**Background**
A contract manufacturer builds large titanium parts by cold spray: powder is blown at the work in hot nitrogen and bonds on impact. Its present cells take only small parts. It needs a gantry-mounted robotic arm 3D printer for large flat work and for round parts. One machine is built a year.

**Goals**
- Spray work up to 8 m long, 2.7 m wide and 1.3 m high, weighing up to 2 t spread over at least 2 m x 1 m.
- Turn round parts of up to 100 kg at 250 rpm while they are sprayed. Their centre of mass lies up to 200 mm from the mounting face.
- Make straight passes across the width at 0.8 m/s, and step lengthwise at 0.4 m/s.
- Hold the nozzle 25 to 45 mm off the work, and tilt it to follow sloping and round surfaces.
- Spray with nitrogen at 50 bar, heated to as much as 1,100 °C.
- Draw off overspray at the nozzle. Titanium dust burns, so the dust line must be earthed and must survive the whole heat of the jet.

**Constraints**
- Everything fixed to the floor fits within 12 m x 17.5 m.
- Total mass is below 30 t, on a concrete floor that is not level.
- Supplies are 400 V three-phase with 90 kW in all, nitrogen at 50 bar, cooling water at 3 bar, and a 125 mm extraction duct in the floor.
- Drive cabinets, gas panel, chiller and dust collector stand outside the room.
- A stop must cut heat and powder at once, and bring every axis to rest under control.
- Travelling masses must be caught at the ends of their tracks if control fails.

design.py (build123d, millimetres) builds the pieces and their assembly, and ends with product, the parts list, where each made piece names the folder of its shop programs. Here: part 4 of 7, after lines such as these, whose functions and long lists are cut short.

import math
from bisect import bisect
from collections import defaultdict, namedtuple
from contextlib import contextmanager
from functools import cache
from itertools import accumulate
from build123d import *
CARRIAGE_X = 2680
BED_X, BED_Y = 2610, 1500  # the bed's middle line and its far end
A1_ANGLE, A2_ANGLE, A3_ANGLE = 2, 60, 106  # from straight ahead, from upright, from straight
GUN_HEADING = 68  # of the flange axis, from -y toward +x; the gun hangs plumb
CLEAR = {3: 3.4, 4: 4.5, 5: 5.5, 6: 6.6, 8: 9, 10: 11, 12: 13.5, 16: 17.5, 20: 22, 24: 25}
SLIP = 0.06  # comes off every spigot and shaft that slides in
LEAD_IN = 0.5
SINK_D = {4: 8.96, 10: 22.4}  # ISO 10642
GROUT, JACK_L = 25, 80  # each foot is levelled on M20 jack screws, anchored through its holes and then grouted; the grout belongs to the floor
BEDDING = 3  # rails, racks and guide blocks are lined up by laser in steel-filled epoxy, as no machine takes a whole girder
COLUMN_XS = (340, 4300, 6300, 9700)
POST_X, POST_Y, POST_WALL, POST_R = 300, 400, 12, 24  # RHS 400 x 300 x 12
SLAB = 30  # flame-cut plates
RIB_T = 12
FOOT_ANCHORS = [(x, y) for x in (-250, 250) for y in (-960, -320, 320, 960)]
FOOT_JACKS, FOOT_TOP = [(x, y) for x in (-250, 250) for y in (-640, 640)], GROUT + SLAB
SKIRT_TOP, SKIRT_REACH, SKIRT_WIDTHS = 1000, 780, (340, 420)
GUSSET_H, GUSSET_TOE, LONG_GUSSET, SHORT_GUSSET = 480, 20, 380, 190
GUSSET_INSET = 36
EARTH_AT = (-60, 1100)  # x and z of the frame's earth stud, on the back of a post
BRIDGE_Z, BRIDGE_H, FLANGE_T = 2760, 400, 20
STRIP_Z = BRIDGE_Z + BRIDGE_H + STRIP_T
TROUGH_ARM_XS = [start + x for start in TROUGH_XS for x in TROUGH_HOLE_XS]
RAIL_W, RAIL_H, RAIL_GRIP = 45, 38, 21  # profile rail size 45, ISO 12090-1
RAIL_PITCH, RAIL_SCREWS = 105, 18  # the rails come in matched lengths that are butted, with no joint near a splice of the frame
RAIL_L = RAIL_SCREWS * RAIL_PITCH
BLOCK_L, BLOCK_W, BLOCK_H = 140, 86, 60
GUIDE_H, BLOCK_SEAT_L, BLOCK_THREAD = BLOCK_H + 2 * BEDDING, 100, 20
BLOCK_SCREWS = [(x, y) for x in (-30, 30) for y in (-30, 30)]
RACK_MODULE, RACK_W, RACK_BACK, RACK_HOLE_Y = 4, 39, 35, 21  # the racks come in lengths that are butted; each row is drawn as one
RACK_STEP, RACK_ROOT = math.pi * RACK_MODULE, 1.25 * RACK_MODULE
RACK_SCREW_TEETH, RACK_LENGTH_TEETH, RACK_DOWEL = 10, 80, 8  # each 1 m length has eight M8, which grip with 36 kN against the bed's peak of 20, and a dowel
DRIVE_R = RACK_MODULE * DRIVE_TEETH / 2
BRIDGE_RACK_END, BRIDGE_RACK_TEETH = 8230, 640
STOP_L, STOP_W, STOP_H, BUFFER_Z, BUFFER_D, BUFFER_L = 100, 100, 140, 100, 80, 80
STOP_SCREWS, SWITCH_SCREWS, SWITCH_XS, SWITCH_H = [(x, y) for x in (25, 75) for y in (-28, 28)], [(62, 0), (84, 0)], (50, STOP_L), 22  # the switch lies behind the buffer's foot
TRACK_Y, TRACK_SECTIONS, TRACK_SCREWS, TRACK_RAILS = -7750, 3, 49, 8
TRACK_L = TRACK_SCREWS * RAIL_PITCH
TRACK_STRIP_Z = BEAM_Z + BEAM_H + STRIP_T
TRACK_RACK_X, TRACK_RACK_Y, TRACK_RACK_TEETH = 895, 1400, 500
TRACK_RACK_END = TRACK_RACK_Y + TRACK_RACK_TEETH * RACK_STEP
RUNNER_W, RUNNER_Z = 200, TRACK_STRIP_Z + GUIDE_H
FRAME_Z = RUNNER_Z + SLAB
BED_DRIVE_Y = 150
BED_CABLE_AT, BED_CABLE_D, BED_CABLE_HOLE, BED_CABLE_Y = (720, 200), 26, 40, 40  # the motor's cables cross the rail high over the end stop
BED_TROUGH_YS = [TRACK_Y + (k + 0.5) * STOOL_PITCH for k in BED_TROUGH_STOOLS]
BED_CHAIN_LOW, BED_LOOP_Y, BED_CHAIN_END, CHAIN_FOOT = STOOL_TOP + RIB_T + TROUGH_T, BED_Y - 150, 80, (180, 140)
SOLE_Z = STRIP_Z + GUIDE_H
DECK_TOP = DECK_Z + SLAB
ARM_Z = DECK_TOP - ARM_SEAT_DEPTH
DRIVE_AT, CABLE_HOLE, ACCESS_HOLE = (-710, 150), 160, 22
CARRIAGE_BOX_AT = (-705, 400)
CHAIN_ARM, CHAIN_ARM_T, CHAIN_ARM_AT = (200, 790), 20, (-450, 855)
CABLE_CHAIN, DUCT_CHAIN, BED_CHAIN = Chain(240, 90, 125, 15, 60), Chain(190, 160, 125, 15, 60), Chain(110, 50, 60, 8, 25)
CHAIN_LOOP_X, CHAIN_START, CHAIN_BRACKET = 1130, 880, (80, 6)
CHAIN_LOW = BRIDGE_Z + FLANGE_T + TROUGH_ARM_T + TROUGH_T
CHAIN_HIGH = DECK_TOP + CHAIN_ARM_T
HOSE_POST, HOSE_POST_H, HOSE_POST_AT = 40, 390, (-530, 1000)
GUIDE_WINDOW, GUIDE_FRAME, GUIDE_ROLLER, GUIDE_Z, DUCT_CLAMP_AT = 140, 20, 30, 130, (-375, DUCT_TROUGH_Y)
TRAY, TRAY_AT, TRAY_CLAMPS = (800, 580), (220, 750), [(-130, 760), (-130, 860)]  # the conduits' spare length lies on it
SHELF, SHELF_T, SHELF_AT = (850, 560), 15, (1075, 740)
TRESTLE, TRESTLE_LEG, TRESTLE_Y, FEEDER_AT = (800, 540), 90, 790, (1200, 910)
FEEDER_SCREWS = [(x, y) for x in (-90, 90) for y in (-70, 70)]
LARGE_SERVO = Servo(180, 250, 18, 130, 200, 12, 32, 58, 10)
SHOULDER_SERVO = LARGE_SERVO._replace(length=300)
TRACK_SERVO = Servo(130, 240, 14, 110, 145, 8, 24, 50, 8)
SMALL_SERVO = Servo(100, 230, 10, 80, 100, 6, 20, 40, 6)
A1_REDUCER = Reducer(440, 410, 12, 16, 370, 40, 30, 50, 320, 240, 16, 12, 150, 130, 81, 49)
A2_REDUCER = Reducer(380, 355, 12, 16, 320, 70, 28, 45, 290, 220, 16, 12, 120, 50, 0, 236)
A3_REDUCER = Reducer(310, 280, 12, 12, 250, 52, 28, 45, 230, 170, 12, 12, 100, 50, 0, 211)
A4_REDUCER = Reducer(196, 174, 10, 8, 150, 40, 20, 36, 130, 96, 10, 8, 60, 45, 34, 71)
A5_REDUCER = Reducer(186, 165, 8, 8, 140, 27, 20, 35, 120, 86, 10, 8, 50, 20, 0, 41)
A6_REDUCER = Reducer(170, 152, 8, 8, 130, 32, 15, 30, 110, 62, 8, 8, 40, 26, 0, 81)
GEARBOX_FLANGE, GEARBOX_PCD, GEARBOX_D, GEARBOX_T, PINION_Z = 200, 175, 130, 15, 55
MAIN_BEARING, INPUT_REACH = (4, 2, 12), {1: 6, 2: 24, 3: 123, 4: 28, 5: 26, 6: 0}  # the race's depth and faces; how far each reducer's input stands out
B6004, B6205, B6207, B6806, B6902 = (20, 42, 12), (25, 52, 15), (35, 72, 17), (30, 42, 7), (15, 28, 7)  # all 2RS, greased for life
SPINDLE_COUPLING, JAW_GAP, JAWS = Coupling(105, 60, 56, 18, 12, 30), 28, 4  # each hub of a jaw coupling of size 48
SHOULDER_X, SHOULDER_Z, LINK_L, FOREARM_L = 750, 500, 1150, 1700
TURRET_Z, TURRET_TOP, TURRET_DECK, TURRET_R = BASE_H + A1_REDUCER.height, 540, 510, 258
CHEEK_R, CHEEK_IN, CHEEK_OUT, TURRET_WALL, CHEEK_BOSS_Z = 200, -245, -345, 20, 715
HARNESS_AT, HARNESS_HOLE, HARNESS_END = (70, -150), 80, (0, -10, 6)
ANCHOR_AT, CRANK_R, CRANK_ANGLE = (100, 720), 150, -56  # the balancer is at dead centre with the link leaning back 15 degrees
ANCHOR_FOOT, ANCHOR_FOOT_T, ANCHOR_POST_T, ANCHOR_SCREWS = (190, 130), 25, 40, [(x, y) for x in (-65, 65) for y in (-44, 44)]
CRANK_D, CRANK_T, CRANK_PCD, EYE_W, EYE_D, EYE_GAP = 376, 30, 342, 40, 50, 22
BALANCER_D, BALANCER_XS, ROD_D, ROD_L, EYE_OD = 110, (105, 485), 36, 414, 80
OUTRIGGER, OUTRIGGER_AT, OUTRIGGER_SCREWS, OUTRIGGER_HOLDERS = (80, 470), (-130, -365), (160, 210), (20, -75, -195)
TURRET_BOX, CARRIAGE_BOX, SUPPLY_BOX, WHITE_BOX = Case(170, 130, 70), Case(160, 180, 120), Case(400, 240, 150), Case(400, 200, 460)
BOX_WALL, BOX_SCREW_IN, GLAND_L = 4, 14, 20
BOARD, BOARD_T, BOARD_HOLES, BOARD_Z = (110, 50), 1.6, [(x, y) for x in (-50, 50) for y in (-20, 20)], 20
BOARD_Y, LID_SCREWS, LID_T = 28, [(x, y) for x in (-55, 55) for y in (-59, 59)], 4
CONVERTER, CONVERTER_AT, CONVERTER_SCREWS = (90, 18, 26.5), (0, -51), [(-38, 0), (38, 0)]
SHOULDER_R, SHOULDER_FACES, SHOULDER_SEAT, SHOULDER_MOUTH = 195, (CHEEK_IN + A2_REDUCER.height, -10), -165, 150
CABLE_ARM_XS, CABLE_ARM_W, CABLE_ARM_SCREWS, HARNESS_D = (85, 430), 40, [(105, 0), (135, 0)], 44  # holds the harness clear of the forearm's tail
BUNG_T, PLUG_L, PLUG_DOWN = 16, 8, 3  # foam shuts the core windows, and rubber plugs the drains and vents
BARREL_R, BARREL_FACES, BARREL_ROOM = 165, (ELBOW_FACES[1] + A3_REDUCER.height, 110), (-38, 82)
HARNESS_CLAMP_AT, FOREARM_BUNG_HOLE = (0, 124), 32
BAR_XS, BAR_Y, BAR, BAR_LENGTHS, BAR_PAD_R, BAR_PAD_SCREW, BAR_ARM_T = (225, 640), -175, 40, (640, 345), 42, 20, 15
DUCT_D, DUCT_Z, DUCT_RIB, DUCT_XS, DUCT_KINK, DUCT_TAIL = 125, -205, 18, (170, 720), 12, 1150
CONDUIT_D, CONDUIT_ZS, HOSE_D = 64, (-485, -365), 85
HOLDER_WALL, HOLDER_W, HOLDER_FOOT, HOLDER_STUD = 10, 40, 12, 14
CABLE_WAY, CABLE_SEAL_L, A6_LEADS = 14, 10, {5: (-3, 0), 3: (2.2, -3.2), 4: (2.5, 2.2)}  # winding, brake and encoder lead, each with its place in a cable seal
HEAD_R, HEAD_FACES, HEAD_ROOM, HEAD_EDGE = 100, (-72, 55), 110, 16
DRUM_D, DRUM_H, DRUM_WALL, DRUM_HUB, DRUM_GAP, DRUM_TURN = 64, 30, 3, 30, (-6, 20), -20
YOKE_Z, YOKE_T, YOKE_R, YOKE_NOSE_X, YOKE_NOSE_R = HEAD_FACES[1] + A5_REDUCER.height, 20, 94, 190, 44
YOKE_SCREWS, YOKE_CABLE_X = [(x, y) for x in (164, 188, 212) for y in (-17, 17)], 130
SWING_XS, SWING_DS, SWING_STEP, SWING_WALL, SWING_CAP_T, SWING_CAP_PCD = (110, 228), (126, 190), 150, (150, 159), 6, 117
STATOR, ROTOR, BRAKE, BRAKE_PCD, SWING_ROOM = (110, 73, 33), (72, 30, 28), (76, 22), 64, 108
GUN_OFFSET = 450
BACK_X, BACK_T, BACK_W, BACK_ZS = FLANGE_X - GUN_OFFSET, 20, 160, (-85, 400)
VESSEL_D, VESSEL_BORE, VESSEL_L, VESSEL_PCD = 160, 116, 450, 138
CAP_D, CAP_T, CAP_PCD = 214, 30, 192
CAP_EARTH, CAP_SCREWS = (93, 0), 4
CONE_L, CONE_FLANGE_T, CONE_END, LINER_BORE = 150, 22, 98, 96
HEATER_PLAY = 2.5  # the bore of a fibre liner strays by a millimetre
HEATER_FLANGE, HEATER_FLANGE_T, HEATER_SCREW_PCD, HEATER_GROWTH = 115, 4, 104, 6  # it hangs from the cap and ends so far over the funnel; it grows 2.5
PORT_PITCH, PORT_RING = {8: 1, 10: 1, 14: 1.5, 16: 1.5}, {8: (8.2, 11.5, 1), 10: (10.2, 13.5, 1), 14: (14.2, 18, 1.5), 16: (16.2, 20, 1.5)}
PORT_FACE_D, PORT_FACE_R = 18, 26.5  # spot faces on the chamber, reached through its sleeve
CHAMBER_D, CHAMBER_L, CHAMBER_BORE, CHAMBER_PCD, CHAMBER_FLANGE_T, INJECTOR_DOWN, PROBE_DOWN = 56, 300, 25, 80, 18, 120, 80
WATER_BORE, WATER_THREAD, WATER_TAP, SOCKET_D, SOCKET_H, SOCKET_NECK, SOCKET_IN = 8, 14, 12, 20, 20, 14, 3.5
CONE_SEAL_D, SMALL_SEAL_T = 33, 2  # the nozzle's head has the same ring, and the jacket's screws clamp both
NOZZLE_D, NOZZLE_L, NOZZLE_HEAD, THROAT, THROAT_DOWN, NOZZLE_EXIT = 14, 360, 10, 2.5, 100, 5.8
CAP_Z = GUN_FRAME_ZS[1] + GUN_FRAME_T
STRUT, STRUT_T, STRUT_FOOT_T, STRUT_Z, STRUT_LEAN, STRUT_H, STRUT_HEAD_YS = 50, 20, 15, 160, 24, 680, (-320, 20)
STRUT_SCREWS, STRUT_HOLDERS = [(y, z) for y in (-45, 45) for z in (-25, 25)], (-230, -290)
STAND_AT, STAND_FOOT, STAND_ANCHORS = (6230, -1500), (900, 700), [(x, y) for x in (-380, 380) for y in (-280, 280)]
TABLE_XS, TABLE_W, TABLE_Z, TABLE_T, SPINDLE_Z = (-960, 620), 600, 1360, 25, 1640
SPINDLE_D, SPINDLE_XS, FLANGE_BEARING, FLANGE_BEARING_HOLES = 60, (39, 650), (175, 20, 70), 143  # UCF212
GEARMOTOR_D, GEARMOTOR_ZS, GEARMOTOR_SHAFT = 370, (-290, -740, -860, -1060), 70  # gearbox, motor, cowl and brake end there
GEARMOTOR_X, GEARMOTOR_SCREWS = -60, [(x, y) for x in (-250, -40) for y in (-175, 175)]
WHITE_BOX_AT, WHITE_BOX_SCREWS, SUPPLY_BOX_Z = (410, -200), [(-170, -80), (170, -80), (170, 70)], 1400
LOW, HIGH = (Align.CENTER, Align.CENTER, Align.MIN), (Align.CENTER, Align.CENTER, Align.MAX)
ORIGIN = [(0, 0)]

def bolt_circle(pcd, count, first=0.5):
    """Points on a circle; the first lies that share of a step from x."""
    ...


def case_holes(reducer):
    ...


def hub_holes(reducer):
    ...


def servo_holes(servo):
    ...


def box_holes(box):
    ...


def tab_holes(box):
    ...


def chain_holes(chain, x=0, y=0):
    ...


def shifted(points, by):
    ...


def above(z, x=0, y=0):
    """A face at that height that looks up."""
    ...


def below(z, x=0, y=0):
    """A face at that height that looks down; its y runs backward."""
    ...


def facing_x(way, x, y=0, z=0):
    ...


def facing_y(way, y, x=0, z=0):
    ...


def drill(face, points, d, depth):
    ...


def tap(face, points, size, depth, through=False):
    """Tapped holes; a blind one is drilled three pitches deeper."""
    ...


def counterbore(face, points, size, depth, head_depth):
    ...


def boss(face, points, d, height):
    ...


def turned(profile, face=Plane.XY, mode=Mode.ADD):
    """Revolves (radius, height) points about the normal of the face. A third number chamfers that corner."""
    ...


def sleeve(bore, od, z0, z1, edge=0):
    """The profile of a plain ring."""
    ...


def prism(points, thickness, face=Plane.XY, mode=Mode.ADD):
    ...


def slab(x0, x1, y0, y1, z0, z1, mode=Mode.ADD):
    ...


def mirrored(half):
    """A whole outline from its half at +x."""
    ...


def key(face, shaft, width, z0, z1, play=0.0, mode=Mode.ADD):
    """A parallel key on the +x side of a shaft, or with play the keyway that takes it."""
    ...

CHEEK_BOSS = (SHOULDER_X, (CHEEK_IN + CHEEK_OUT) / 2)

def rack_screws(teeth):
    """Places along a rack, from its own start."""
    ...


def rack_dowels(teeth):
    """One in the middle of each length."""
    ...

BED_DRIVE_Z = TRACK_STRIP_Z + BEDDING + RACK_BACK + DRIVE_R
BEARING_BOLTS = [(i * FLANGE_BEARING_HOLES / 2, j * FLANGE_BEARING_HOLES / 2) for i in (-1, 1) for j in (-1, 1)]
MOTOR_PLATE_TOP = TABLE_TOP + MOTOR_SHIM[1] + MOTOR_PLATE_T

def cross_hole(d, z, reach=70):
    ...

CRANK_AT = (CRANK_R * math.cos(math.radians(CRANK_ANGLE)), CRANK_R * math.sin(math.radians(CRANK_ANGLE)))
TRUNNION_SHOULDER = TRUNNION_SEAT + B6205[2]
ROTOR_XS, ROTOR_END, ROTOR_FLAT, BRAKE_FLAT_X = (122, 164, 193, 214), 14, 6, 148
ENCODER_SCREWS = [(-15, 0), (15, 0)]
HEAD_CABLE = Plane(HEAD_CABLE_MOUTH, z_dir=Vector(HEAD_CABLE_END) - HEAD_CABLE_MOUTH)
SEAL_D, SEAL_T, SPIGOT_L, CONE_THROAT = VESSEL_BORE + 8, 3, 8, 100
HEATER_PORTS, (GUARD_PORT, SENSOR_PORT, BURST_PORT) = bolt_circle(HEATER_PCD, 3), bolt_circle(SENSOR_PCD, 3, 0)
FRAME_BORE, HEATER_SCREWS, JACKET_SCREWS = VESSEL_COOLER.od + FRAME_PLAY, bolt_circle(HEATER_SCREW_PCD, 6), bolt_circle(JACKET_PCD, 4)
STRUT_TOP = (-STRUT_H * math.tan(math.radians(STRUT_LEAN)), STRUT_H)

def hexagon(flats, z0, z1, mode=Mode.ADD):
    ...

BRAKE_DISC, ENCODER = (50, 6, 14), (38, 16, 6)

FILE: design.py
def brake_body():
    d, z0, z1 = BRAKE_DISC
    with BuildPart() as brake:
        turned(sleeve(B6902[0] + 5, BRAKE[0], 0, BRAKE[1], 1))
        drill(above(z1), ORIGIN, d + 2, z1 - z0)
        drill(above(BRAKE[1]), bolt_circle(BRAKE_PCD, 4), CLEAR[4], BRAKE[1])
    return brake.part


def brake_disc():
    d, z0, z1 = BRAKE_DISC
    with BuildPart() as disc:
        turned(sleeve(B6902[0], d, z0 + 0.1, z1 - 0.1))
        slab(ROTOR_FLAT, B6902[0] / 2 + 1, -5, 5, z0 + 0.1, z1 - 0.1)  # the flat carries the braking torque
    return disc.part


def encoder():
    with BuildPart() as module:
        Box(*ENCODER, align=LOW)
        drill(above(ENCODER[2]), ENCODER_SCREWS, CLEAR[3], ENCODER[2])
    return module.part


# ================================================================ guides, racks, stops and the energy chain
def rail_outline(play):
    side = RAIL_W / 2 + play
    return mirrored([(side, 0), (side, 14), (side - 5, 19), (side - 5, 25), (side, 30), (side, RAIL_H + play)])


RAIL_HOLES = [(RAIL_PITCH * (k + 0.5), 0) for k in range(RAIL_SCREWS)]


def rail():
    with BuildPart() as bar:
        prism(rail_outline(0), RAIL_L, Plane.YZ)
        counterbore(above(RAIL_H), RAIL_HOLES, 12, RAIL_H, RAIL_H - RAIL_GRIP)
    return bar.part


def rail_bed():
    with BuildPart() as layer:
        slab(0, RAIL_L, -RAIL_W / 2, RAIL_W / 2, 0, BEDDING)
        drill(above(BEDDING), RAIL_HOLES, CLEAR[12], BEDDING)
    return layer.part


def block_pad():
    with BuildPart() as layer:
        Box(BLOCK_SEAT_L, BLOCK_W, BEDDING, align=LOW)
        drill(above(BEDDING), BLOCK_SCREWS, CLEAR[10], BEDDING)
    return layer.part


def guide_block():
    with BuildPart() as block:
        slab(-BLOCK_SEAT_L / 2, BLOCK_SEAT_L / 2, -BLOCK_W / 2, BLOCK_W / 2, 10, BLOCK_H)
        slab(-BLOCK_L / 2, BLOCK_L / 2, 2 - BLOCK_W / 2, BLOCK_W / 2 - 2, 10, BLOCK_H - 2)  # end caps with wipers
        prism(rail_outline(SLIP), BLOCK_L, Plane.YZ.offset(-BLOCK_L / 2), Mode.SUBTRACT)
        tap(above(BLOCK_H), BLOCK_SCREWS, 10, BLOCK_THREAD)
    return block.part


def rack_holes(places, teeth):
    return [(x, -RACK_HOLE_Y) for x in places(teeth)]


def rack(teeth):
    """Its pitch line is the x axis, and its teeth point to +y."""
    tip, root = RACK_MODULE, -RACK_ROOT
    gap = [(side * (RACK_STEP / 4 + y * math.tan(math.radians(20))), y) for side, y in ((-1, tip), (-1, root), (1, root), (1, tip))]
    outline = [(0, -RACK_BACK), (0, tip), *(p for k in range(teeth) for p in shifted(gap, ((k + 0.5) * RACK_STEP, 0))), (teeth * RACK_STEP, tip), (teeth * RACK_STEP, -RACK_BACK)]
    holes = [Wire.make_circle(d / 2, above(0, *spot)) for d, places in ((CLEAR[8], rack_screws), (RACK_DOWEL, rack_dowels)) for spot in rack_holes(places, teeth)]
    return Solid.extrude(Face(Wire.make_polygon(outline), holes), (0, 0, RACK_W))


def bridge_rack_bed():
    with BuildPart() as layer:
        slab(0, BRIDGE_RACK_TEETH * RACK_STEP, -RACK_BACK, -RACK_ROOT, -BEDDING, 0)
        for d, places in ((CLEAR[8], rack_screws), (RACK_DOWEL, rack_dowels)):
            drill(above(0), rack_holes(places, BRIDGE_RACK_TEETH), d, BEDDING)
    return layer.part


def buffer():
    with BuildPart() as pad:
        turned([(0, -20), (6, -20), (6, 0), (BUFFER_D / 2, 0), (BUFFER_D / 2, BUFFER_L, 6), (0, BUFFER_L)])
    return pad.part


def overtravel_switch():
    with BuildPart() as switch:
        slab(*SWITCH_XS, -15, 15, 0, SWITCH_H)
        drill(above(SWITCH_H), SWITCH_SCREWS, CLEAR[5], SWITCH_H)
    return switch.part


CHAIN_R = (CHAIN_HIGH - CHAIN_LOW) / 2
CHAIN_ENDS = (TROUGH_ARM_XS[-1] - CHAIN_LOOP_X, CARRIAGE_X + CHAIN_ARM_AT[0] - CHAIN_LOOP_X)
BED_CHAIN_R, BED_CHAIN_ENDS = (RUNNER_Z - BED_CHAIN_LOW - BED_CHAIN.h) / 2, (BED_TROUGH_YS[-1] - BED_LOOP_Y, BED_Y + BED_CHAIN_END - BED_LOOP_Y)


def chain_run(chain, band, links, end_x, end_z):
    """Side bands, cross bars and end bracket. Each run is drawn as one body."""
    side, bar, (long, thick) = chain.w / 2, round(chain.link / 6), CHAIN_BRACKET
    with BuildPart() as run:
        for y in (side - 2, chain.side + 2 - side):
            extrude(Plane.XZ.offset(-y) * band, chain.side)
        with Locations(*links):
            for z in (10 - chain.h / 2, chain.h / 2 - 12):
                slab(-bar, bar, 4 - side, side - 4, z, z + 8)
            for way in (-1, 1):
                boss(facing_y(way, way * (side - 4)), ORIGIN, round(0.45 * chain.link), 4)
        slab(end_x - long / 2, end_x + long / 2, 4 - side, side - 4, end_z, end_z + thick)
        drill(above(end_z + thick), chain_holes(chain, end_x), CLEAR[8], thick)
    return run.part


def lower_chain(chain, start, end):
    with BuildSketch() as band, Locations((start, 0)):
        Rectangle(end + CHAIN_BRACKET[0] / 2 - start, chain.h, align=Align.MIN)
    return chain_run(chain, band.sketch, [Pos(x, 0, chain.h / 2) for x in range(chain.link // 2, round(end) - 60, chain.link)], end, 0)


def upper_chain(chain, radius, end, hung=False):
    """hung: its bracket is screwed under the moving frame, not onto it."""
    middle, step = radius + chain.h / 2, math.degrees(chain.link / radius)
    with BuildSketch() as band:
        with Locations((0, middle)):
            Circle(middle)
            Circle(middle - chain.h, mode=Mode.SUBTRACT)
        Rectangle(middle, 2 * middle, align=Align.MIN, mode=Mode.SUBTRACT)
        Rectangle(middle, chain.h + 2, align=(Align.MAX, Align.MIN), mode=Mode.SUBTRACT)
        with Locations((0, 2 * radius)):
            Rectangle(end + CHAIN_BRACKET[0] / 2, chain.h, align=Align.MIN)
    links = [Pos(x, 0, middle + radius) for x in range(0, end - 60, chain.link)] + [Pos(0, 0, middle) * Rot(Y=-k * step) * Pos(0, 0, radius) for k in range(1, int(120 / step) + 1)]
    return chain_run(chain, band.sketch, links, end, 2 * radius + hung * (chain.h - CHAIN_BRACKET[1]))


# ================================================================ boxes, feeder, balancer and hose fittings
CARRIAGE_GLANDS = {"power": (facing_y(1, CARRIAGE_BOX.y / 2, -35, 70), 44), "signal": (facing_y(1, CARRIAGE_BOX.y / 2, 35, 70), 28), "arm": (facing_x(1, CARRIAGE_BOX.x / 2, -25, 50), 48),
                   "motor": (above(CARRIAGE_BOX.h, -30, -40), 24), "resolver": (above(CARRIAGE_BOX.h, 30, -40), 16)}
SUPPLY_GLANDS = {name: (facing_x(way, way * SUPPLY_BOX.x / 2, y, z), d) for name, way, y, z, d in (
    ("power", -1, -66, 50, 44), ("signal", -1, -26, 50, 28), ("heater", -1, 12, 50, 38), ("fluids", -1, 62, 50, 48), ("near switch", -1, 30, 115, 14), ("far switch", -1, -30, 115, 14),
    ("spindle", 1, -68, 120, 34), ("spindle control", 1, -66, 65, 20), ("bed", 1, -30, 120, 22), ("bed resolver", 1, 5, 120, 16), ("front switch", 1, 40, 120, 14), ("back switch", 1, 70, 120, 14), ("earth", 1, -EARTH_AT[0], 50, 16))}
WHITE_GLANDS = {"supply": (below(0, -100), 34), "control": (below(0, -150), 20), "motor": (facing_x(-1, -WHITE_BOX.x / 2, -55, 400), 30), "encoder": (facing_x(-1, -WHITE_BOX.x / 2, -55, 340), 18)}
TURRET_GLANDS = {"a1": (facing_x(-1, -TURRET_BOX.x / 2, -15, 45), 32), "a2": (facing_x(1, TURRET_BOX.x / 2, -22, 45), 32), "arm": (facing_x(1, TURRET_BOX.x / 2, 18, 45), 38),
                 "harness": (below(0, *HARNESS_END[:2]), 44)}
STOP_BUTTON_D, GLAND_WALL = 22, 4


def enclosure(box, glands, tabs=True):
    with BuildPart() as case:
        with BuildSketch():
            RectangleRounded(box.x, box.y, 8)
        extrude(amount=box.h)
        slab(BOX_WALL - box.x / 2, box.x / 2 - BOX_WALL, BOX_WALL - box.y / 2, box.y / 2 - BOX_WALL, BOX_WALL, box.h - BOX_WALL, Mode.SUBTRACT)
        for face, d in glands.values():
            boss(face, ORIGIN, d, GLAND_L)
            drill(face.offset(GLAND_L), ORIGIN, d - 2 * GLAND_WALL, GLAND_L + BOX_WALL)
        for x, y in tab_holes(box) if tabs else ():
            slab(x - 12, x + 12, y - 12, y + 12, 0, BOX_WALL)
            drill(above(BOX_WALL), [(x, y)], CLEAR[6], BOX_WALL)
    return case.part


def supply_box():
    with BuildPart() as case:
        add(enclosure(SUPPLY_BOX, SUPPLY_GLANDS))
        drill(above(SUPPLY_BOX.h), ORIGIN, STOP_BUTTON_D, BOX_WALL)
    return case.part


def stop_button():
    with BuildPart() as button:
        turned([(0, -40), (STOP_BUTTON_D / 2, -40), (STOP_BUTTON_D / 2, 0), (15, 0), (15, 14), (10, 14), (10, 22), (20, 22), (20, 36, 6), (0, 36)])
    return button.part


def white_box():
    with BuildPart() as case:
        add(enclosure(WHITE_BOX, WHITE_GLANDS, False))
        slab(12 - WHITE_BOX.x / 2, WHITE_BOX.x / 2 - 12, -WHITE_BOX.y / 2 - 14, -WHITE_BOX.y / 2, 12, WHITE_BOX.h - 12)  # door
        boss(above(WHITE_BOX.h - BOX_WALL - 12), WHITE_BOX_SCREWS, 18, 12)
        tap(above(WHITE_BOX.h), WHITE_BOX_SCREWS, 8, BOX_WALL + 12, True)
        for od in (40, 80, 120):  # the guard of a fan in its side
            turned(sleeve(od - 16, od, 0, 8), facing_x(-1, -WHITE_BOX.x / 2, 0, 160))
        for x, z in ((-100, 100), (100, WHITE_BOX.h - 110)):  # filter fan and outlet in the back
            slab(x - 75, x + 75, WHITE_BOX.y / 2, WHITE_BOX.y / 2 + 8, z - 75, z + 75)
            for k in range(-3, 4):
                slab(x - 60, x + 60, WHITE_BOX.y / 2 - BOX_WALL, WHITE_BOX.y / 2 + 8, z + 18 * k - 5, z + 18 * k + 5, Mode.SUBTRACT)
    return case.part


BOARD_POSTS = shifted(BOARD_HOLES, (0, BOARD_Y))


def turret_box():
    box = TURRET_BOX
    with BuildPart() as case:
        add(enclosure(box, TURRET_GLANDS, False))
        slab(BOX_WALL - box.x / 2, box.x / 2 - BOX_WALL, BOX_WALL - box.y / 2, box.y / 2 - BOX_WALL, BOX_WALL, box.h, Mode.SUBTRACT)
        boss(below(box.h), LID_SCREWS, 10, 14)
        boss(above(0), BOARD_POSTS, 8, BOARD_Z)
        tap(above(box.h), LID_SCREWS, 4, 14, True)
        tap(above(BOARD_Z), BOARD_POSTS, 3, 10)
        tap(above(BOX_WALL), shifted(CONVERTER_SCREWS, CONVERTER_AT), 3, BOX_WALL, True)
        drill(above(BOX_WALL), box_holes(box), CLEAR[5], BOX_WALL)
    return case.part


def turret_box_lid():
    with BuildPart() as lid:
        with BuildSketch():
            RectangleRounded(TURRET_BOX.x, TURRET_BOX.y, 8)
        extrude(amount=LID_T)
        drill(above(LID_T), LID_SCREWS, CLEAR[4], LID_T)
    return lid.part


def converter():
    with BuildPart() as module:
        Box(*CONVERTER, align=LOW)
        drill(above(CONVERTER[2]), CONVERTER_SCREWS, CLEAR[3], CONVERTER[2])
    return module.part


FEEDER_FOOT, FEEDER_PORTS = 12, {name: facing_x(-1, -70, y, z) for name, y, z in (("powder", 0, 110), ("gas", 0, 70), ("motor", 0, 35))}


def powder_feeder():
    """Drive, metering disc and pressure hopper."""
    with BuildPart() as feeder:
        Box(220, 180, FEEDER_FOOT, align=LOW)
        turned([(0, 0), (75, 0), (75, 140), (30, 150), (30, 170), (70, 240), (70, 400), (80, 400), (80, 420, 3), (0, 420)])
        for face in FEEDER_PORTS.values():
            boss(face, ORIGIN, 20, GLAND_L)
        drill(above(FEEDER_FOOT), FEEDER_SCREWS, CLEAR[8], FEEDER_FOOT)
    return feeder.part


def balancer_eye():
    turned(sleeve(EYE_D, EYE_OD, -EYE_W / 2, EYE_W / 2, 1))


def balancer_cylinder():
    x0, x1 = BALANCER_XS
    with BuildPart() as cylinder:
        balancer_eye()
        turned([(0, EYE_OD / 2 - 8), (ROD_D / 2, EYE_OD / 2 - 8), (ROD_D / 2, x0), (BALANCER_D / 2, x0, 8), (BALANCER_D / 2, x1, 8), (0, x1)], Plane.YZ)
        drill(facing_x(1, x1), ORIGIN, ROD_D + SLIP, 30)
        drill(facing_x(1, x1 - 30), ORIGIN, BALANCER_D - 20, x1 - x0 - 45)
    return cylinder.part


def balancer_rod():
    piston = (BALANCER_D - 20 - SLIP) / 2
    with BuildPart() as rod:
        balancer_eye()
        turned([(0, -ROD_L), (piston, -ROD_L), (piston, 30 - ROD_L), (ROD_D / 2, 30 - ROD_L), (ROD_D / 2, 8 - EYE_OD / 2), (0, 8 - EYE_OD / 2)], Plane.YZ)
    return rod.part


def hose_holder(d):
    """A hinged clamp along x on an M12 stud; it is drawn as a closed ring."""
    with BuildPart() as holder:
        turned(sleeve(d, d + 2 * HOLDER_WALL, -HOLDER_W / 2, HOLDER_W / 2, 2), facing_x(1, 0, 0, HOLDER_FOOT + d / 2))
        slab(-16, 16, -16, 16, 0, HOLDER_FOOT - 1)
        boss(below(0), ORIGIN, 12, HOLDER_STUD)
    return holder.part


def duct_guide():
    """A frame on an M12 stud, with a roller over and under the hose, which runs along x; the rollers are drawn in one with it."""
    inner, outer, reach = GUIDE_WINDOW / 2, GUIDE_WINDOW / 2 + GUIDE_FRAME, (GUIDE_WINDOW + GUIDE_ROLLER) / 2
    with BuildPart() as guide:
        slab(-HOLDER_W / 2, HOLDER_W / 2, -outer, outer, 0, GUIDE_Z + reach + 35)
        slab(-HOLDER_W / 2, HOLDER_W / 2, -inner, inner, GUIDE_FRAME, 2 * GUIDE_Z, Mode.SUBTRACT)
        boss(facing_y(-1, inner, 0, GUIDE_Z), [(0, -reach), (0, reach)], GUIDE_ROLLER, GUIDE_WINDOW)
        boss(below(0), ORIGIN, 12, HOLDER_STUD)
    return guide.part


DUCT_BORE, DUCT_BEND_R, DUCT_CUFF, DUCT_BAND_AT, BAND_W = DUCT_D - 18, 200, 70, 640, 20
DUCT_TAIL_AT = Pos(0, 0, -DUCT_BEND_R) * Rot(Y=DUCT_KINK) * Pos(0, 0, DUCT_BEND_R)


def ribbed_duct():
    """The length that is clamped to the forearm; the origin is at its kink. The hose bends, but is drawn rigid here."""
    r, low = DUCT_D / 2, DUCT_D / 2 - 6
    ribs = lambda length: [(radius, z + share * DUCT_RIB) for z in range(0, length - DUCT_RIB, DUCT_RIB) for radius, share in ((low, 0), (low, 0.25), (r, 0.45), (r, 0.8))]
    straight, bare, tail = DUCT_XS[1] - DUCT_XS[0], DUCT_TAIL - DUCT_CUFF, Plane(DUCT_TAIL_AT * Location(Plane.YZ))
    with BuildPart() as duct:
        turned([*ribs(straight), (r, straight), (DUCT_BORE / 2, straight), (DUCT_BORE / 2, 0)], facing_x(-1, 0))
        with BuildSketch(Plane.YZ):
            Circle(low)
            Circle(DUCT_BORE / 2, mode=Mode.SUBTRACT)
        revolve(axis=Axis((0, 0, -DUCT_BEND_R), (0, 1, 0)), revolution_arc=DUCT_KINK)
        turned([*ribs(bare), (r + 2, bare), (r + 2, bare + 30), (HOSE_D / 2 + 4, bare + 45), (HOSE_D / 2 + 4, DUCT_TAIL), (HOSE_D / 2 + 0.5, DUCT_TAIL), (HOSE_D / 2 + 0.5, bare + 40),
                (DUCT_BORE / 2, bare + 25), (DUCT_BORE / 2, 0)], tail)
        for z in (DUCT_BAND_AT, bare + 4):  # band clamps
            turned(sleeve(DUCT_BORE + 2, DUCT_D + 12, z, z + BAND_W), tail)
    return duct.part


# ================================================================ the gun's inside
GAS_BORE, HEATER_L = 15, 380
LINER_L = VESSEL_L - 2 * SPIGOT_L - HEATER_FLANGE_T
Fitting = namedtuple("Fitting", "size thread flats high bore")
GAS_INLET, FEEDTHROUGH, PRESSURE_SENSOR = Fitting(16, 24, 22, 60, 10), Fitting(16, CAP_T + SPIGOT_L, 22, 70, 0), Fitting(10, 16, 17, 60, 0)
INJECTOR, THERMOCOUPLE, WATER_FITTING = Fitting(10, 14, 14, 26, 0), Fitting(8, 14, 12, 26, 0), Fitting(WATER_THREAD, 10, 17, 21, WATER_BORE)
BANJO_D, BANJO_H, BANJO_REACH, WATER_HOSE = 22, 16, 28, 12
GUARD_L, VENT_PIPE, VENT_THREAD, HEATER_LEAD = 430, (7, 10, 250), 10, 14
BURST_DISC, EARTH_STUD, PLUG_IN = Fitting(10, 16, 17, 40, 0), Fitting(8, 11, 13, 24, 0), 15


def over_face(kind):
    """How high a fitting ends over the face that its ring lies on."""
    return PORT_RING[kind.size][2] + kind.high


def fitting(kind):
    with BuildPart() as body:
        turned([(0, -kind.thread), (kind.size / 2, -kind.thread), (kind.size / 2, 0), (0.45 * kind.flats, 0), (0.45 * kind.flats, kind.high, 1), (0, kind.high)])
        hexagon(kind.flats, 0, 16)
        if kind.bore:
            drill(above(kind.high), ORIGIN, kind.bore, kind.high + kind.thread)
    return body.part


def feedthrough():
    """The heater's stud slides in a sprung contact in its inner end, and stays clear of the floor."""
    with BuildPart() as body:
        add(fitting(FEEDTHROUGH))
        drill(below(-FEEDTHROUGH.thread), ORIGIN, 6, PLUG_IN + 3)
    return body.part


def water_fitting():
    """A banjo, whose nipple along x is turned before its hollow bolt is tightened; eye, bolt and the ring between them are drawn as one."""
    kind, nipple = WATER_FITTING, facing_x(1, 0, 0, BANJO_H / 2)
    with BuildPart() as banjo:
        turned([(0, -kind.thread), (kind.size / 2, -kind.thread, LEAD_IN), (kind.size / 2, 0), (BANJO_D / 2, 0, 1), (BANJO_D / 2, BANJO_H, 1), (0, BANJO_H)])
        hexagon(kind.flats, BANJO_H, kind.high)
        boss(nipple, ORIGIN, WATER_HOSE, BANJO_REACH)
        drill(below(-kind.thread), ORIGIN, kind.bore, kind.thread + BANJO_H - 3)
        drill(nipple.offset(BANJO_REACH), ORIGIN, kind.bore, BANJO_REACH)
    return banjo.part


def terminal_boot():
    """Grips the feedthrough and the lead, and covers all that is live."""
    grip, top = 0.45 * FEEDTHROUGH.flats - 0.2, FEEDTHROUGH.high
    with BuildPart() as boot:
        turned([(grip, 20), (grip + 3, 20), (grip + 3, top + 8), (HEATER_LEAD / 2 + 2, top + 30), (HEATER_LEAD / 2, top + 30), (HEATER_LEAD / 2, top + 12), (grip, top + 4)])
    return boot.part


def burst_disc():
    with BuildPart() as plug:
        add(fitting(BURST_DISC))
        drill(above(BURST_DISC.high), ORIGIN, VENT_PIPE[1], VENT_THREAD + 3)
    return plug.part


def grommet(hole, bore, plate):
    """Its rim lies on the plate, and it is squeezed into its hole."""
    with BuildPart() as bush:
        turned([(bore / 2, -plate), (hole / 2 + 0.2, -plate), (hole / 2 + 0.2, 0), (hole / 2 + 3, 0), (hole / 2 + 3, 3), (bore / 2, 3)])
    return bush.part


def powder_injector():
    """Its tube ends on the gun's axis and opens downstream."""
    axis = PORT_FACE_R + PORT_RING[INJECTOR.size][2]
    with BuildPart() as injector:
        add(fitting(INJECTOR))
        boss(below(0), ORIGIN, 4, axis + 2)
        drill(above(INJECTOR.high), ORIGIN, 2.5, INJECTOR.high + axis + 1)
        drill(facing_y(-1, -2, 0, -axis), ORIGIN, 2, 2)
    return injector.part


def thermocouple(length):
    with BuildPart() as probe:
        add(fitting(THERMOCOUPLE))
        boss(below(0), ORIGIN, 3, length)
    return probe.part


def cone_liner():
    wall = CHAMBER_BORE / 2 - 0.1
    with BuildPart() as liner:
        turned([(GAS_BORE / 2, -CONE_L), (wall, -CONE_L), (wall, -CONE_THROAT), (52.9, SPIGOT_L), (43, SPIGOT_L), (GAS_BORE / 2, -CONE_THROAT)])
    return liner.part


def chamber_liner():
    with BuildPart() as liner:
        turned(sleeve(GAS_BORE, CHAMBER_BORE - 0.2, NOZZLE_HEAD - CHAMBER_L, 0))
        for down in (INJECTOR_DOWN, PROBE_DOWN):
            drill(facing_x(1, CHAMBER_BORE / 2, 0, -down), ORIGIN, 4.2, CHAMBER_BORE / 2)
    return liner.part


def heater():
    """Wire coils in a ceramic honeycomb, with a stud for each phase. It hangs by a flanged steel neck from z = 0, through which the cold gas comes."""
    r, foot = (LINER_BORE - HEATER_PLAY) / 2, HEATER_GROWTH - LINER_L - HEATER_FLANGE_T
    top = foot + HEATER_L
    with BuildPart() as block:
        turned([(0, foot), (r, foot, 1), (r, -HEATER_FLANGE_T), (HEATER_FLANGE / 2, -HEATER_FLANGE_T), (HEATER_FLANGE / 2, 0), (r - 2, 0), (r - 2, top), (0, top)])
        drill(above(top), ORIGIN + bolt_circle(36, 6, 0) + bolt_circle(70, 6) + bolt_circle(70, 3, 0), 12, HEATER_L)
        boss(above(top), HEATER_PORTS, 6, PLUG_IN - top)
        for spot in HEATER_SCREWS:
            turned([(0, 0), (SINK_D[4] / 2, 0), (CLEAR[4] / 2, (CLEAR[4] - SINK_D[4]) / 2), (CLEAR[4] / 2, -HEATER_FLANGE_T), (0, -HEATER_FLANGE_T)], below(-HEATER_FLANGE_T, *spot), Mode.SUBTRACT)
    return block.part


def nozzle():
    with BuildPart() as tube:
        turned([(NOZZLE_EXIT / 2, -NOZZLE_L), (NOZZLE_D / 2, -NOZZLE_L, 1), (NOZZLE_D / 2, 0), (CONE_SEAL_D / 2 - 0.1, 0), (CONE_SEAL_D / 2 - 0.1, NOZZLE_HEAD), (GAS_BORE / 2, NOZZLE_HEAD), (5, 0), (THROAT / 2, -THROAT_DOWN)])
    return tube.part


# ================================================================ spindle drive: z along the spindle, y up
GEARMOTOR_FOOT, INSERT_D, INSERT_SCREW_Z, GEARMOTOR_EYE_Z = 30, 80, 60, -450
GEARMOTOR_PLUG = (0, GEARMOTOR_D / 2 + 45, -760)

def gear_motor():
    (gearbox, motor, cowl, _), r, floor = GEARMOTOR_ZS, GEARMOTOR_D / 2, MOTOR_PLATE_TOP - SPINDLE_Z
    with BuildPart() as case:
        turned([(0, cowl), (r + 8, cowl, 45), (r + 8, motor), (r, motor), (r, gearbox - 130), (r - 14, gearbox - 130), (r - 14, gearbox - 20), (r + 10, gearbox - 20), (r + 10, gearbox), (150, gearbox), (150, -30), (90, 0), (0, 0)])
        with Locations(*[Rot(Z=30 * k) for k in range(12)]):
            slab(r - 16, r - 2, -14, 14, gearbox - 130, gearbox - 20)  # ribs between the air outlets
        slab(-130, 130, floor, 0, gearbox + 10, -20)
        slab(-205, 205, floor, floor + GEARMOTOR_FOOT, gearbox + 10, -10)
        slab(-60, 60, r - 20, GEARMOTOR_PLUG[1] + 35, GEARMOTOR_PLUG[2], GEARMOTOR_PLUG[2] + 130)  # terminal box
        drill(facing_y(1, floor + GEARMOTOR_FOOT), [(y, -x) for x, y in GEARMOTOR_SCREWS], CLEAR[16] + 1, GEARMOTOR_FOOT)
        boss(facing_y(1, r - 4, 0, GEARMOTOR_EYE_Z), ORIGIN, 35, 14)
        turned(sleeve(35, 63, -7, 7, 4), facing_x(1, 0, r + 36, GEARMOTOR_EYE_Z))  # lifting eye
        drill(above(0), ORIGIN, SPINDLE_D + SLIP, 150)
        drill(above(-40), ORIGIN, 2 * SPINDLE_D, 40)
    return case.part


def gear_motor_shaft():
    shaft = SPINDLE_D / 2 - 0.01
    with BuildPart() as output:
        turned([(0, -149), (shaft, -149), (shaft, SLIP - 80), (SPINDLE_D - 1, SLIP - 80), (SPINDLE_D - 1, -40 - SLIP), (shaft, -40 - SLIP), (shaft, GEARMOTOR_SHAFT, 2), (0, GEARMOTOR_SHAFT)])
        key(Plane.XY, SPINDLE_D, SPINDLE_COUPLING.key, 16, GEARMOTOR_SHAFT - 4)
    return output.part


JAW_ANGLE, JAW_BORE = 120 / JAWS, SPINDLE_D + 6


def jaw_gaps(count, first, angle, z0, z1):
    """Cuts sectors out of the coupling's ring; the first begins at that angle."""
    for k in range(count):
        with BuildSketch(Plane.XZ.rotated((0, 0, first + 360 * k / count)), mode=Mode.PRIVATE) as half:
            Polygon(*sleeve(JAW_BORE, SPINDLE_COUPLING.od + 2, z0, z1), align=None)
        revolve(half.sketch, Axis.Z, angle, mode=Mode.SUBTRACT)


def jaw_hub(keyed):
    """The spindle's hub is pinned, the motor's keyed."""
    size, tip = SPINDLE_COUPLING, SPINDLE_COUPLING.length + JAW_GAP - 3
    with BuildPart() as hub:
        turned([(size.bore / 2, 0, LEAD_IN), (size.od / 2, 0, LEAD_IN), (size.od / 2, tip), (JAW_BORE / 2 + 1, tip), (JAW_BORE / 2 + 1, size.length), (size.bore / 2, size.length)])
        jaw_gaps(JAWS, JAW_ANGLE / 2, 360 / JAWS - JAW_ANGLE, size.length, tip)
        key(Plane.XY, size.bore, size.key, 0, size.length, 0.1, Mode.SUBTRACT) if keyed else cross_hole(size.pin, size.pin_z)
    return hub.part


def jaw_spider():
    z0, z1 = SPINDLE_COUPLING.length + 3, SPINDLE_COUPLING.length + JAW_GAP - 3
    with BuildPart() as spider:
        turned(sleeve(SPINDLE_D - 10, SPINDLE_COUPLING.od, z0, z1))
        jaw_gaps(2 * JAWS, -JAW_ANGLE / 2, JAW_ANGLE, z0, z1)
    return spider.part


def gear_motor_brake():
    *_, cowl, end = GEARMOTOR_ZS
    with BuildPart() as brake:
        turned([(0, end), (55, end, 6), (55, end + 80), (105, end + 80, 12), (105, cowl), (0, cowl)])
    return brake.part


def bearing_flange():
    square, thick, high = FLANGE_BEARING
    with BuildPart() as housing:
        with BuildSketch():
            RectangleRounded(square, square, 16)
        extrude(amount=thick)
        turned([(0, 0), (75, 0), (70, high - 22, 4), (0, high - 22)])
        drill(above(thick), BEARING_BOLTS, CLEAR[16], thick)
        drill(above(high), ORIGIN, INSERT_D + SLIP, high)
        drill(above(36), ORIGIN, INSERT_D + 20, 22)
    return housing.part


def bearing_insert():
    with BuildPart() as insert:
        turned(sleeve(SPINDLE_D, INSERT_D, 4, FLANGE_BEARING[2]))
        turned(sleeve(SPINDLE_D, INSERT_D + 19, 14 + SLIP, 36 - SLIP))
        tap(facing_y(1, INSERT_D / 2, 0, INSERT_SCREW_Z), ORIGIN, 10, INSERT_D / 2, True)
    return insert.part


# ================================================================ where each copy goes, what it moves with and when it is fitted
AT, BODIES, JOINS, ORDER, MOUNTED = defaultdict(list), defaultdict(list, frame=[]), [], [], []
BENCHES = [ORDER]
UP, DOWN, AHEAD, BACK, LEFTWARD, RIGHTWARD = (0, 0, 1), (0, 0, -1), (1, 0, 0), (-1, 0, 0), (0, 1, 0), (0, -1, 0)
FLOOR, SIDES, TURNED_OVER = Location(), (-1, 1), Rot(X=180)


def listed(vector):
    return [round(v, 5) + 0.0 for v in vector]


def point(frame, *at):
    return listed((frame * Pos(*at)).position)


def direction(frame, way=UP):
    return listed((frame * Pos(*way)).position - frame.position)


def on(frame, *faces):
    for face in faces:
        frame = frame * Location(face)
    return frame


def upright(x, y, z, heading, thickness):
    """A plate that stands on its x axis, centred on that line."""
    return Pos(x, y, z) * Rot(Z=heading) * Rot(X=90) * Pos(0, 0, -thickness / 2)


def copy(name, body, place):
    AT[name].append(place)
    BODIES[body].append(f"{name}-{len(AT[name])}")
    return BODIES[body][-1]


def put(copies, frame, way=UP, travel=300):
    BENCHES[-1].append({"put": copies, "from": direction(frame, way), "travel": travel})
    return copies


def fit(name, body, *places, way=UP, travel=300):
    """Copies of a piece; each comes from that way of its own, and those that come alike go in together."""
    steps = defaultdict(list)
    for place in places:
        steps[tuple(direction(place, way))].append((copy(name, body, place), place))
    return [name for step in steps.values() for name in put([name for name, _ in step], step[0][1], way, travel)]


def join(copies, others, how):
    JOINS.extend([a, b, how] for a in copies for b in others)
    return copies


def weld(name, body, *places, to, way=UP, travel=300):
    return join(fit(name, body, *places, way=way, travel=travel), to, "weld")


def screws(size, length, body, face, points, kind="Screw"):
    return fit(f"{kind} M{size}x{length}", body, *[face * Pos(*p) for p in points], travel=length + 10)


def screws_singly(size, length, body, face, points, kind="Screw"):
    """A ring of screws under an overhang, where each comes in from its own side."""
    for spot in points:
        screws(size, length, body, face, [spot], kind)


def anchors(foot, floor, points, jacks):
    screws(20, JACK_L, "frame", on(floor, above(JACK_L)), jacks, "Bolt")
    MOUNTED.extend(foot + fit("Anchor", "frame", *[floor * Pos(*p, FOOT_TOP) for p in points], travel=JACK_L + 30))


def bolted_joint(length, body, face, points, grip, reached_by=None):
    """reached_by: the further moves that bring bolts and nuts out of a closed bay."""
    for name, back, places in ((f"Bolt M16x{length}", length + 10, [face * Pos(*p) for p in points]), ("Nut M16", 40, [face * Pos(*p, -grip) * TURNED_OVER for p in points])):
        if reached_by:
            BENCHES[-1].append({"put": [copy(name, body, place) for place in places], "path": [direction(places[0], (0, 0, back)), *reached_by]})
        else:
            fit(name, body, *places, travel=back)


def splice_dowels(d, face, points):
    return fit(f"Pin {d}x{2 * FLANGE_T}", "frame", *[face * Pos(*p, -2 * FLANGE_T) for p in points], travel=2 * FLANGE_T + 10)


def cross_pin(d, length, body, hub, place, z, reach=10):
    join(fit(f"Pin {d}x{length}", body, on(place, facing_y(1, -length / 2, 0, z)), travel=length + reach), hub, "press")


def unit(parts, frame, way=DOWN, travel=300):
    """The parts of a bought unit, as (piece, body, place), in one step."""
    return put([copy(*part) for part in parts], frame, way, travel)


@contextmanager
def aside(name, frame, way=UP, travel=600):
    """What is built on the bench first, and then fitted as one."""
    BENCHES.append([])
    yield
    steps = BENCHES.pop()
    BENCHES[-1].append({"group": name, "steps": steps})
    put([f"@{name}"], frame, way, travel)


SERVOS = {"Large": LARGE_SERVO, "Shoulder": SHOULDER_SERVO, "Track": TRACK_SERVO, "Small": SMALL_SERVO}
REDUCERS = dict(enumerate((A1_REDUCER, A2_REDUCER, A3_REDUCER, A4_REDUCER, A5_REDUCER, A6_REDUCER), 1))
MOTORS, MOTOR_AT, MESH = {}, {}, {}


def fit_servo(axis, size, body, place, screw_l, turn=0):
    servo, rotor = SERVOS[size], place * Rot(Z=turn)
    parts = [(f"{size} servo stator", body, place), (f"{size} servo rotor", f"{axis} rotor", rotor), (f"{size} servo brake", body, place), (f"{size} servo resolver", body, place)]
    MOTORS[axis], MOTOR_AT[axis] = unit(parts, place, travel=servo.shaft_l + 20)[:2], (body, place, servo)
    screws(servo.screw, screw_l, body, on(place, below(-servo.flange)), servo_holes(servo))


def fit_reducer(axis, case, hub, shaft):
    """Case, hub and input, each as (body, place)."""
    unit([(f"A{axis} reducer {part}", *where) for part, where in (("case", case), ("hub", hub), ("input", shaft))], case[1], UP, REDUCERS[axis].depth + INPUT_REACH[axis] + 40)


def case_screws(axis, length, body, place):
    screws(REDUCERS[axis].screw, length, body, on(place, above(REDUCERS[axis].flange)), case_holes(REDUCERS[axis]))


def hub_screws(axis, length, body, place, grip):
    screws(REDUCERS[axis].hub_screw, length, body, on(place, above(REDUCERS[axis].height + grip)), hub_holes(REDUCERS[axis]))


def fit_bearing(name, inner_body, outer_body, place, way=UP, travel=60):
    return unit([(f"Bearing {name} inner", inner_body, place), (f"Bearing {name} outer", outer_body, place)], place, way, travel)


def fit_track_drive(axis, place, rack_place, length):
    """Gearbox and servo, with the pinion turned into mesh with its rack."""
    along = (rack_place.inverse() * place).position.X
    tooth = rack_place * Rot(Z=-90 - math.degrees((along - RACK_STEP / 2) / DRIVE_R))
    name, pinion = f"{axis.capitalize()} gearbox", Location(Plane(place.position, direction(tooth, AHEAD), direction(place)))
    MESH[axis] = unit([(f"{name} case", axis, place), (f"{name} pinion", f"{axis} pinion", pinion), (f"{name} input", f"{axis} rotor", place)], place, travel=120)
    screws(10, 40, axis, on(place, below(-GEARBOX_T)), bolt_circle(GEARBOX_PCD, 4, 0))
    fit_servo(axis, "Track", axis, on(place, above(-length)), 30)


def pour(name, body, *places):
    BENCHES[-1].append({"put": [copy(name, body, place) for place in places], "in_place": "poured"})
    return BENCHES[-1][-1]["put"]


def lay_rail(name, line, lengths):
    for seat in (line * Pos(k * RAIL_L, 0, 0) for k in range(lengths)):
        pour(f"{name} bed", "frame", seat)
        fit(name, "frame", on(seat, above(BEDDING)), travel=60)
        screws(12, 45, "frame", on(seat, above(BEDDING + RAIL_GRIP)), RAIL_HOLES)


def lay_rack(name, place, teeth, bed_place, seats):
    """seats: the copies under it, each with the place along the rack where it ends."""
    bed = pour(f"{name} bed", "frame", bed_place)
    join(bed, fit(name, "frame", place), "glue")
    screws(8, 60, "frame", on(place, above(RACK_W)), rack_holes(rack_screws, teeth))
    spots = rack_holes(rack_dowels, teeth)
    for pin, (x, _) in zip(fit(f"Pin {RACK_DOWEL}x60", "frame", *[on(place, below(RACK_W, *spot)) for spot in spots], way=DOWN, travel=70), spots):
        join([pin], [next(seat for seat, end in seats if x < end)], "press")


def fit_block(body, seat, travel):
    """seat: on the strip, under the block's middle."""
    block = fit("Guide block", body, on(seat, above(BEDDING)), way=BACK, travel=travel)
    join(pour("Block pad", body, on(seat, above(BEDDING + BLOCK_H))), block, "glue")


def fit_stops(near, far, watched):
    for place in (near, far):
        fit("End stop", "frame", place)
        screws(12, 160, "frame", on(place, above(STOP_H)), STOP_SCREWS)
        fit("Buffer", "frame", on(place, facing_x(1, STOP_L, 0, BUFFER_Z)), travel=30)
        if watched:
            fit("Overtravel switch", "frame", on(place, above(STOP_H)))
            screws(5, 30, "frame", on(place, above(STOP_H + SWITCH_H)), SWITCH_SCREWS)


def row_at(rows, x):
    """A loft's row at x, and the slope of its top in degrees."""
    a, b = next((a, b) for a, b in zip(rows, rows[1:]) if a[0] <= x < b[0])
    return [u + (v - u) * (x - a[0]) / (b[0] - a[0]) for u, v in zip(a, b)], math.degrees(math.atan2(a[4] - b[4], b[0] - a[0]))


def fit_bung(name, body, casting, frame, rows, x):
    row, slope = row_at(rows, x)
    join(fit(name, body, frame * Pos(x, 0, row[4]) * Rot(Y=slope) * Pos(0, 0, -BUNG_T - 1), travel=30), casting, "glue")


def plug_drains(body, casting, frame, *mouths, plug="Drain plug"):
    join(fit(plug, body, *[on(frame, mouth, above(-PLUG_DOWN - PLUG_L)) for mouth in mouths], travel=25), casting, "press")


def fit_holders(name, body, *places):
    return fit(name, body, *places, travel=HOLDER_STUD + 10)


# ---------------------------------------------------------------- the frames of the moving links
CARRIAGE = Pos(CARRIAGE_X, 0, 0)
DECK, BASE = Pos(CARRIAGE_X, 0, DECK_TOP), Pos(CARRIAGE_X, 0, ARM_Z)
TURRET = BASE * Rot(Z=A1_ANGLE - 90)
LINK_ARM = on(TURRET, Plane((SHOULDER_X, 0, SHOULDER_Z), UP, LEFTWARD)) * Rot(Z=A2_ANGLE)
FORE = LINK_ARM * Pos(LINK_L, 0, 0) * Rot(Z=A3_ANGLE)
GUN_TURN = Rot(Z=GUN_HEADING - 90)
FLANGE_WAY = direction(FORE.inverse() * GUN_TURN, AHEAD)
A4_ANGLE, A5_ANGLE = math.degrees(math.atan2(-FLANGE_WAY[2], -FLANGE_WAY[1])), -math.degrees(math.acos(FLANGE_WAY[0]))
WRIST = FORE * Pos(FOREARM_L, 0, 0) * Rot(X=A4_ANGLE)
SWUNG = WRIST * Rot(Z=A5_ANGLE)
GUN = Pos(WRIST.position) * GUN_TURN * Pos(GUN_OFFSET, 0, 0)
TOOL = on(GUN, Plane((BACK_X, 0, 0), UP, AHEAD))
DRUM = on(WRIST, below(HEAD_FACES[0] - TRUNNION_SHOULDER)) * Rot(Z=DRUM_TURN)
CABLE_SEALS = {"head": on(WRIST, HEAD_CABLE, above(12)), "trunnion": on(DRUM, above(-CABLE_SEAL_L)), "yoke": on(SWUNG, above(-YOKE_Z - YOKE_T + 4, YOKE_CABLE_X)) * Rot(Z=180),
               "housing": on(SWUNG, above(-SWING_DS[0] / 2 - 2, YOKE_CABLE_X)) * Rot(Z=180)}
BED = Pos(BED_X, BED_Y, 0)
STAND = Pos(*STAND_AT, 0)
SPINDLE = on(STAND, facing_x(1, 0, 0, SPINDLE_Z))
BRIDGE_RACK = Pos(BRIDGE_RACK_END, DRIVE_AT[1] + DRIVE_R, STRIP_Z + BEDDING) * Rot(Z=180)
TRACK_RACK = Location(Plane((BED_X - TRACK_RACK_X + RACK_W / 2, TRACK_RACK_END, TRACK_STRIP_Z + BEDDING + RACK_BACK), RIGHTWARD, BACK))
TRACK_STARTS = [TRACK_Y + k * TRACK_L for k in range(TRACK_SECTIONS)]
BED_GEARBOX = on(FLOOR, facing_x(1, BED_X - TRACK_RACK_X - RACK_W / 2 - PINION_Z, BED_Y + BED_DRIVE_Y, BED_DRIVE_Z))
BED_LOOP, BED_END = Pos(BED_X, BED_LOOP_Y, BED_CHAIN_LOW) * Rot(Z=90), BED * Pos(0, 0, RUNNER_Z) * Rot(Z=90)
BED_HOLDER = on(BED, facing_y(1, 0, -BED_CABLE_AT[0], FRAME_Z + BED_CABLE_AT[1]))
SUPPLY = on(FLOOR, facing_y(1, POST_Y / 2, COLUMN_XS[1], SUPPLY_BOX_Z)) * Rot(Z=90)
FRAME_EARTH = on(FLOOR, facing_y(1, POST_Y / 2, COLUMN_XS[1] + EARTH_AT[0], EARTH_AT[1]))
GUN_EARTH = on(GUN, above(CAP_Z + CAP_T, *CAP_EARTH))
CARRIAGE_JUNCTION = on(CARRIAGE, above(SOLE_Z + SLAB, *CARRIAGE_BOX_AT))
TURRET_JUNCTION = on(TURRET, above(TURRET_TOP, *HARNESS_AT))
WHITE = on(STAND, above(TABLE_Z - WHITE_BOX.h, *WHITE_BOX_AT))
FEEDER = on(DECK, above(SHELF_T, *FEEDER_AT))
GEARMOTOR = on(SPINDLE, above(GEARMOTOR_X))
BALANCER_Y = ANCHOR_POST_T / 2 + EYE_GAP + EYE_W / 2
ANCHOR = on(TURRET, facing_y(1, BALANCER_Y, *ANCHOR_AT))
CRANK = LINK_ARM * Pos(*CRANK_AT, BALANCER_Y)
STRUT_HEAD = on(GUN, above(STRUT_Z + STRUT_H, BACK_X - STRUT_FOOT_T + STRUT_TOP[0]))
GUN_HOLDERS = on(STRUT_HEAD, above(STRUT_T, 0, STRUT_HOLDERS[0])), on(STRUT_HEAD, below(0, 0, STRUT_HOLDERS[1]))
OUTRIGGER_TOP = on(TURRET, above(TURRET_TOP + FLANGE_T, *OUTRIGGER_AT))
DUCT_GUIDE, DUCT_CLAMP = on(DECK, above(CHAIN_ARM_T + HOSE_POST_H, *HOSE_POST_AT)) * Rot(Z=-90), on(DECK, above(CHAIN_ARM_T, *DUCT_CLAMP_AT))
TRAY_HOLDERS = [on(DECK, above(RIB_T, *spot)) for spot in TRAY_CLAMPS]
HARNESS_HOLDERS = on(LINK_ARM, above(SHOULDER_FACES[1] + CRANK_T + RIB_T, CABLE_ARM_XS[1] - 20)), on(FORE, above(BARREL_FACES[1], *HARNESS_CLAMP_AT))
CHEEK_HOLDER = on(TURRET, above(CHEEK_BOSS_Z, *CHEEK_BOSS))
DUCT = on(FORE, above(DUCT_Z, DUCT_XS[1], BAR_Y - BAR / 2 - HOLDER_FOOT - DUCT_D / 2))


def bar_holder(x, z, side):
    return on(FORE, facing_y(side, BAR_Y + side * BAR / 2, x, z))


# ---------------------------------------------------------------- the order of work
def stand_columns():
    for n, x in enumerate(COLUMN_XS, 1):
        column, top = Pos(x, 0, 0), BRIDGE_Z - SLAB
        lean = math.degrees(math.atan2(SKIRT_TOP - FOOT_TOP, SKIRT_REACH))
        with aside(f"column {n}", column):
            foot = fit("Column foot", "frame", column * Pos(0, 0, GROUT))
            post = weld("Column post", "frame", column * Pos(0, 0, FOOT_TOP), to=foot)
            sides = weld("Skirt side", "frame", *[column * Rot(Z=turn) * upright((POST_X + RIB_T) / 2, 0, FOOT_TOP, 90, RIB_T) for turn in (0, 180)], to=foot + post)
            weld("Skirt slope", "frame", *[column * Rot(Z=turn) * Pos(0, -POST_Y / 2 - SKIRT_REACH, FOOT_TOP) * Rot(X=lean) for turn in (0, 180)], to=sides)
            head = weld("Column head", "frame", column * Pos(0, 0, top), to=post)
            hung = column * Pos(0, 0, top) * TURNED_OVER
            weld("Long gusset", "frame", *[hung * upright(i * (POST_X / 2 - GUSSET_INSET), j * POST_Y / 2, 0, j * 90, RIB_T) for i in SIDES for j in SIDES], to=post + head, way=AHEAD)
            weld("Doubler", "frame", *[on(column, facing_y(s, s * POST_Y / 2, 0, top - GUSSET_H / 2)) for s in SIDES], to=post + head, travel=LONG_GUSSET + 50)
            weld("Short gusset", "frame", *[hung * upright(i * POST_X / 2, j * (POST_Y / 2 - GUSSET_INSET), 0, 90 - i * 90, RIB_T) for i in SIDES for j in SIDES], to=post + head, way=AHEAD)
        anchors(foot, column, FOOT_ANCHORS, FOOT_JACKS)
    fit("Earth stud", "frame", FRAME_EARTH, travel=20)
    fit("Supply box", "frame", SUPPLY)
    fit("Screw M6x16", "frame", *[on(SUPPLY, above(BOX_WALL, *p)) for p in tab_holes(SUPPLY_BOX)], travel=SUPPLY_BOX.h + 20)
    fit("Stop button", "frame", on(SUPPLY, above(SUPPLY_BOX.h)), travel=60)
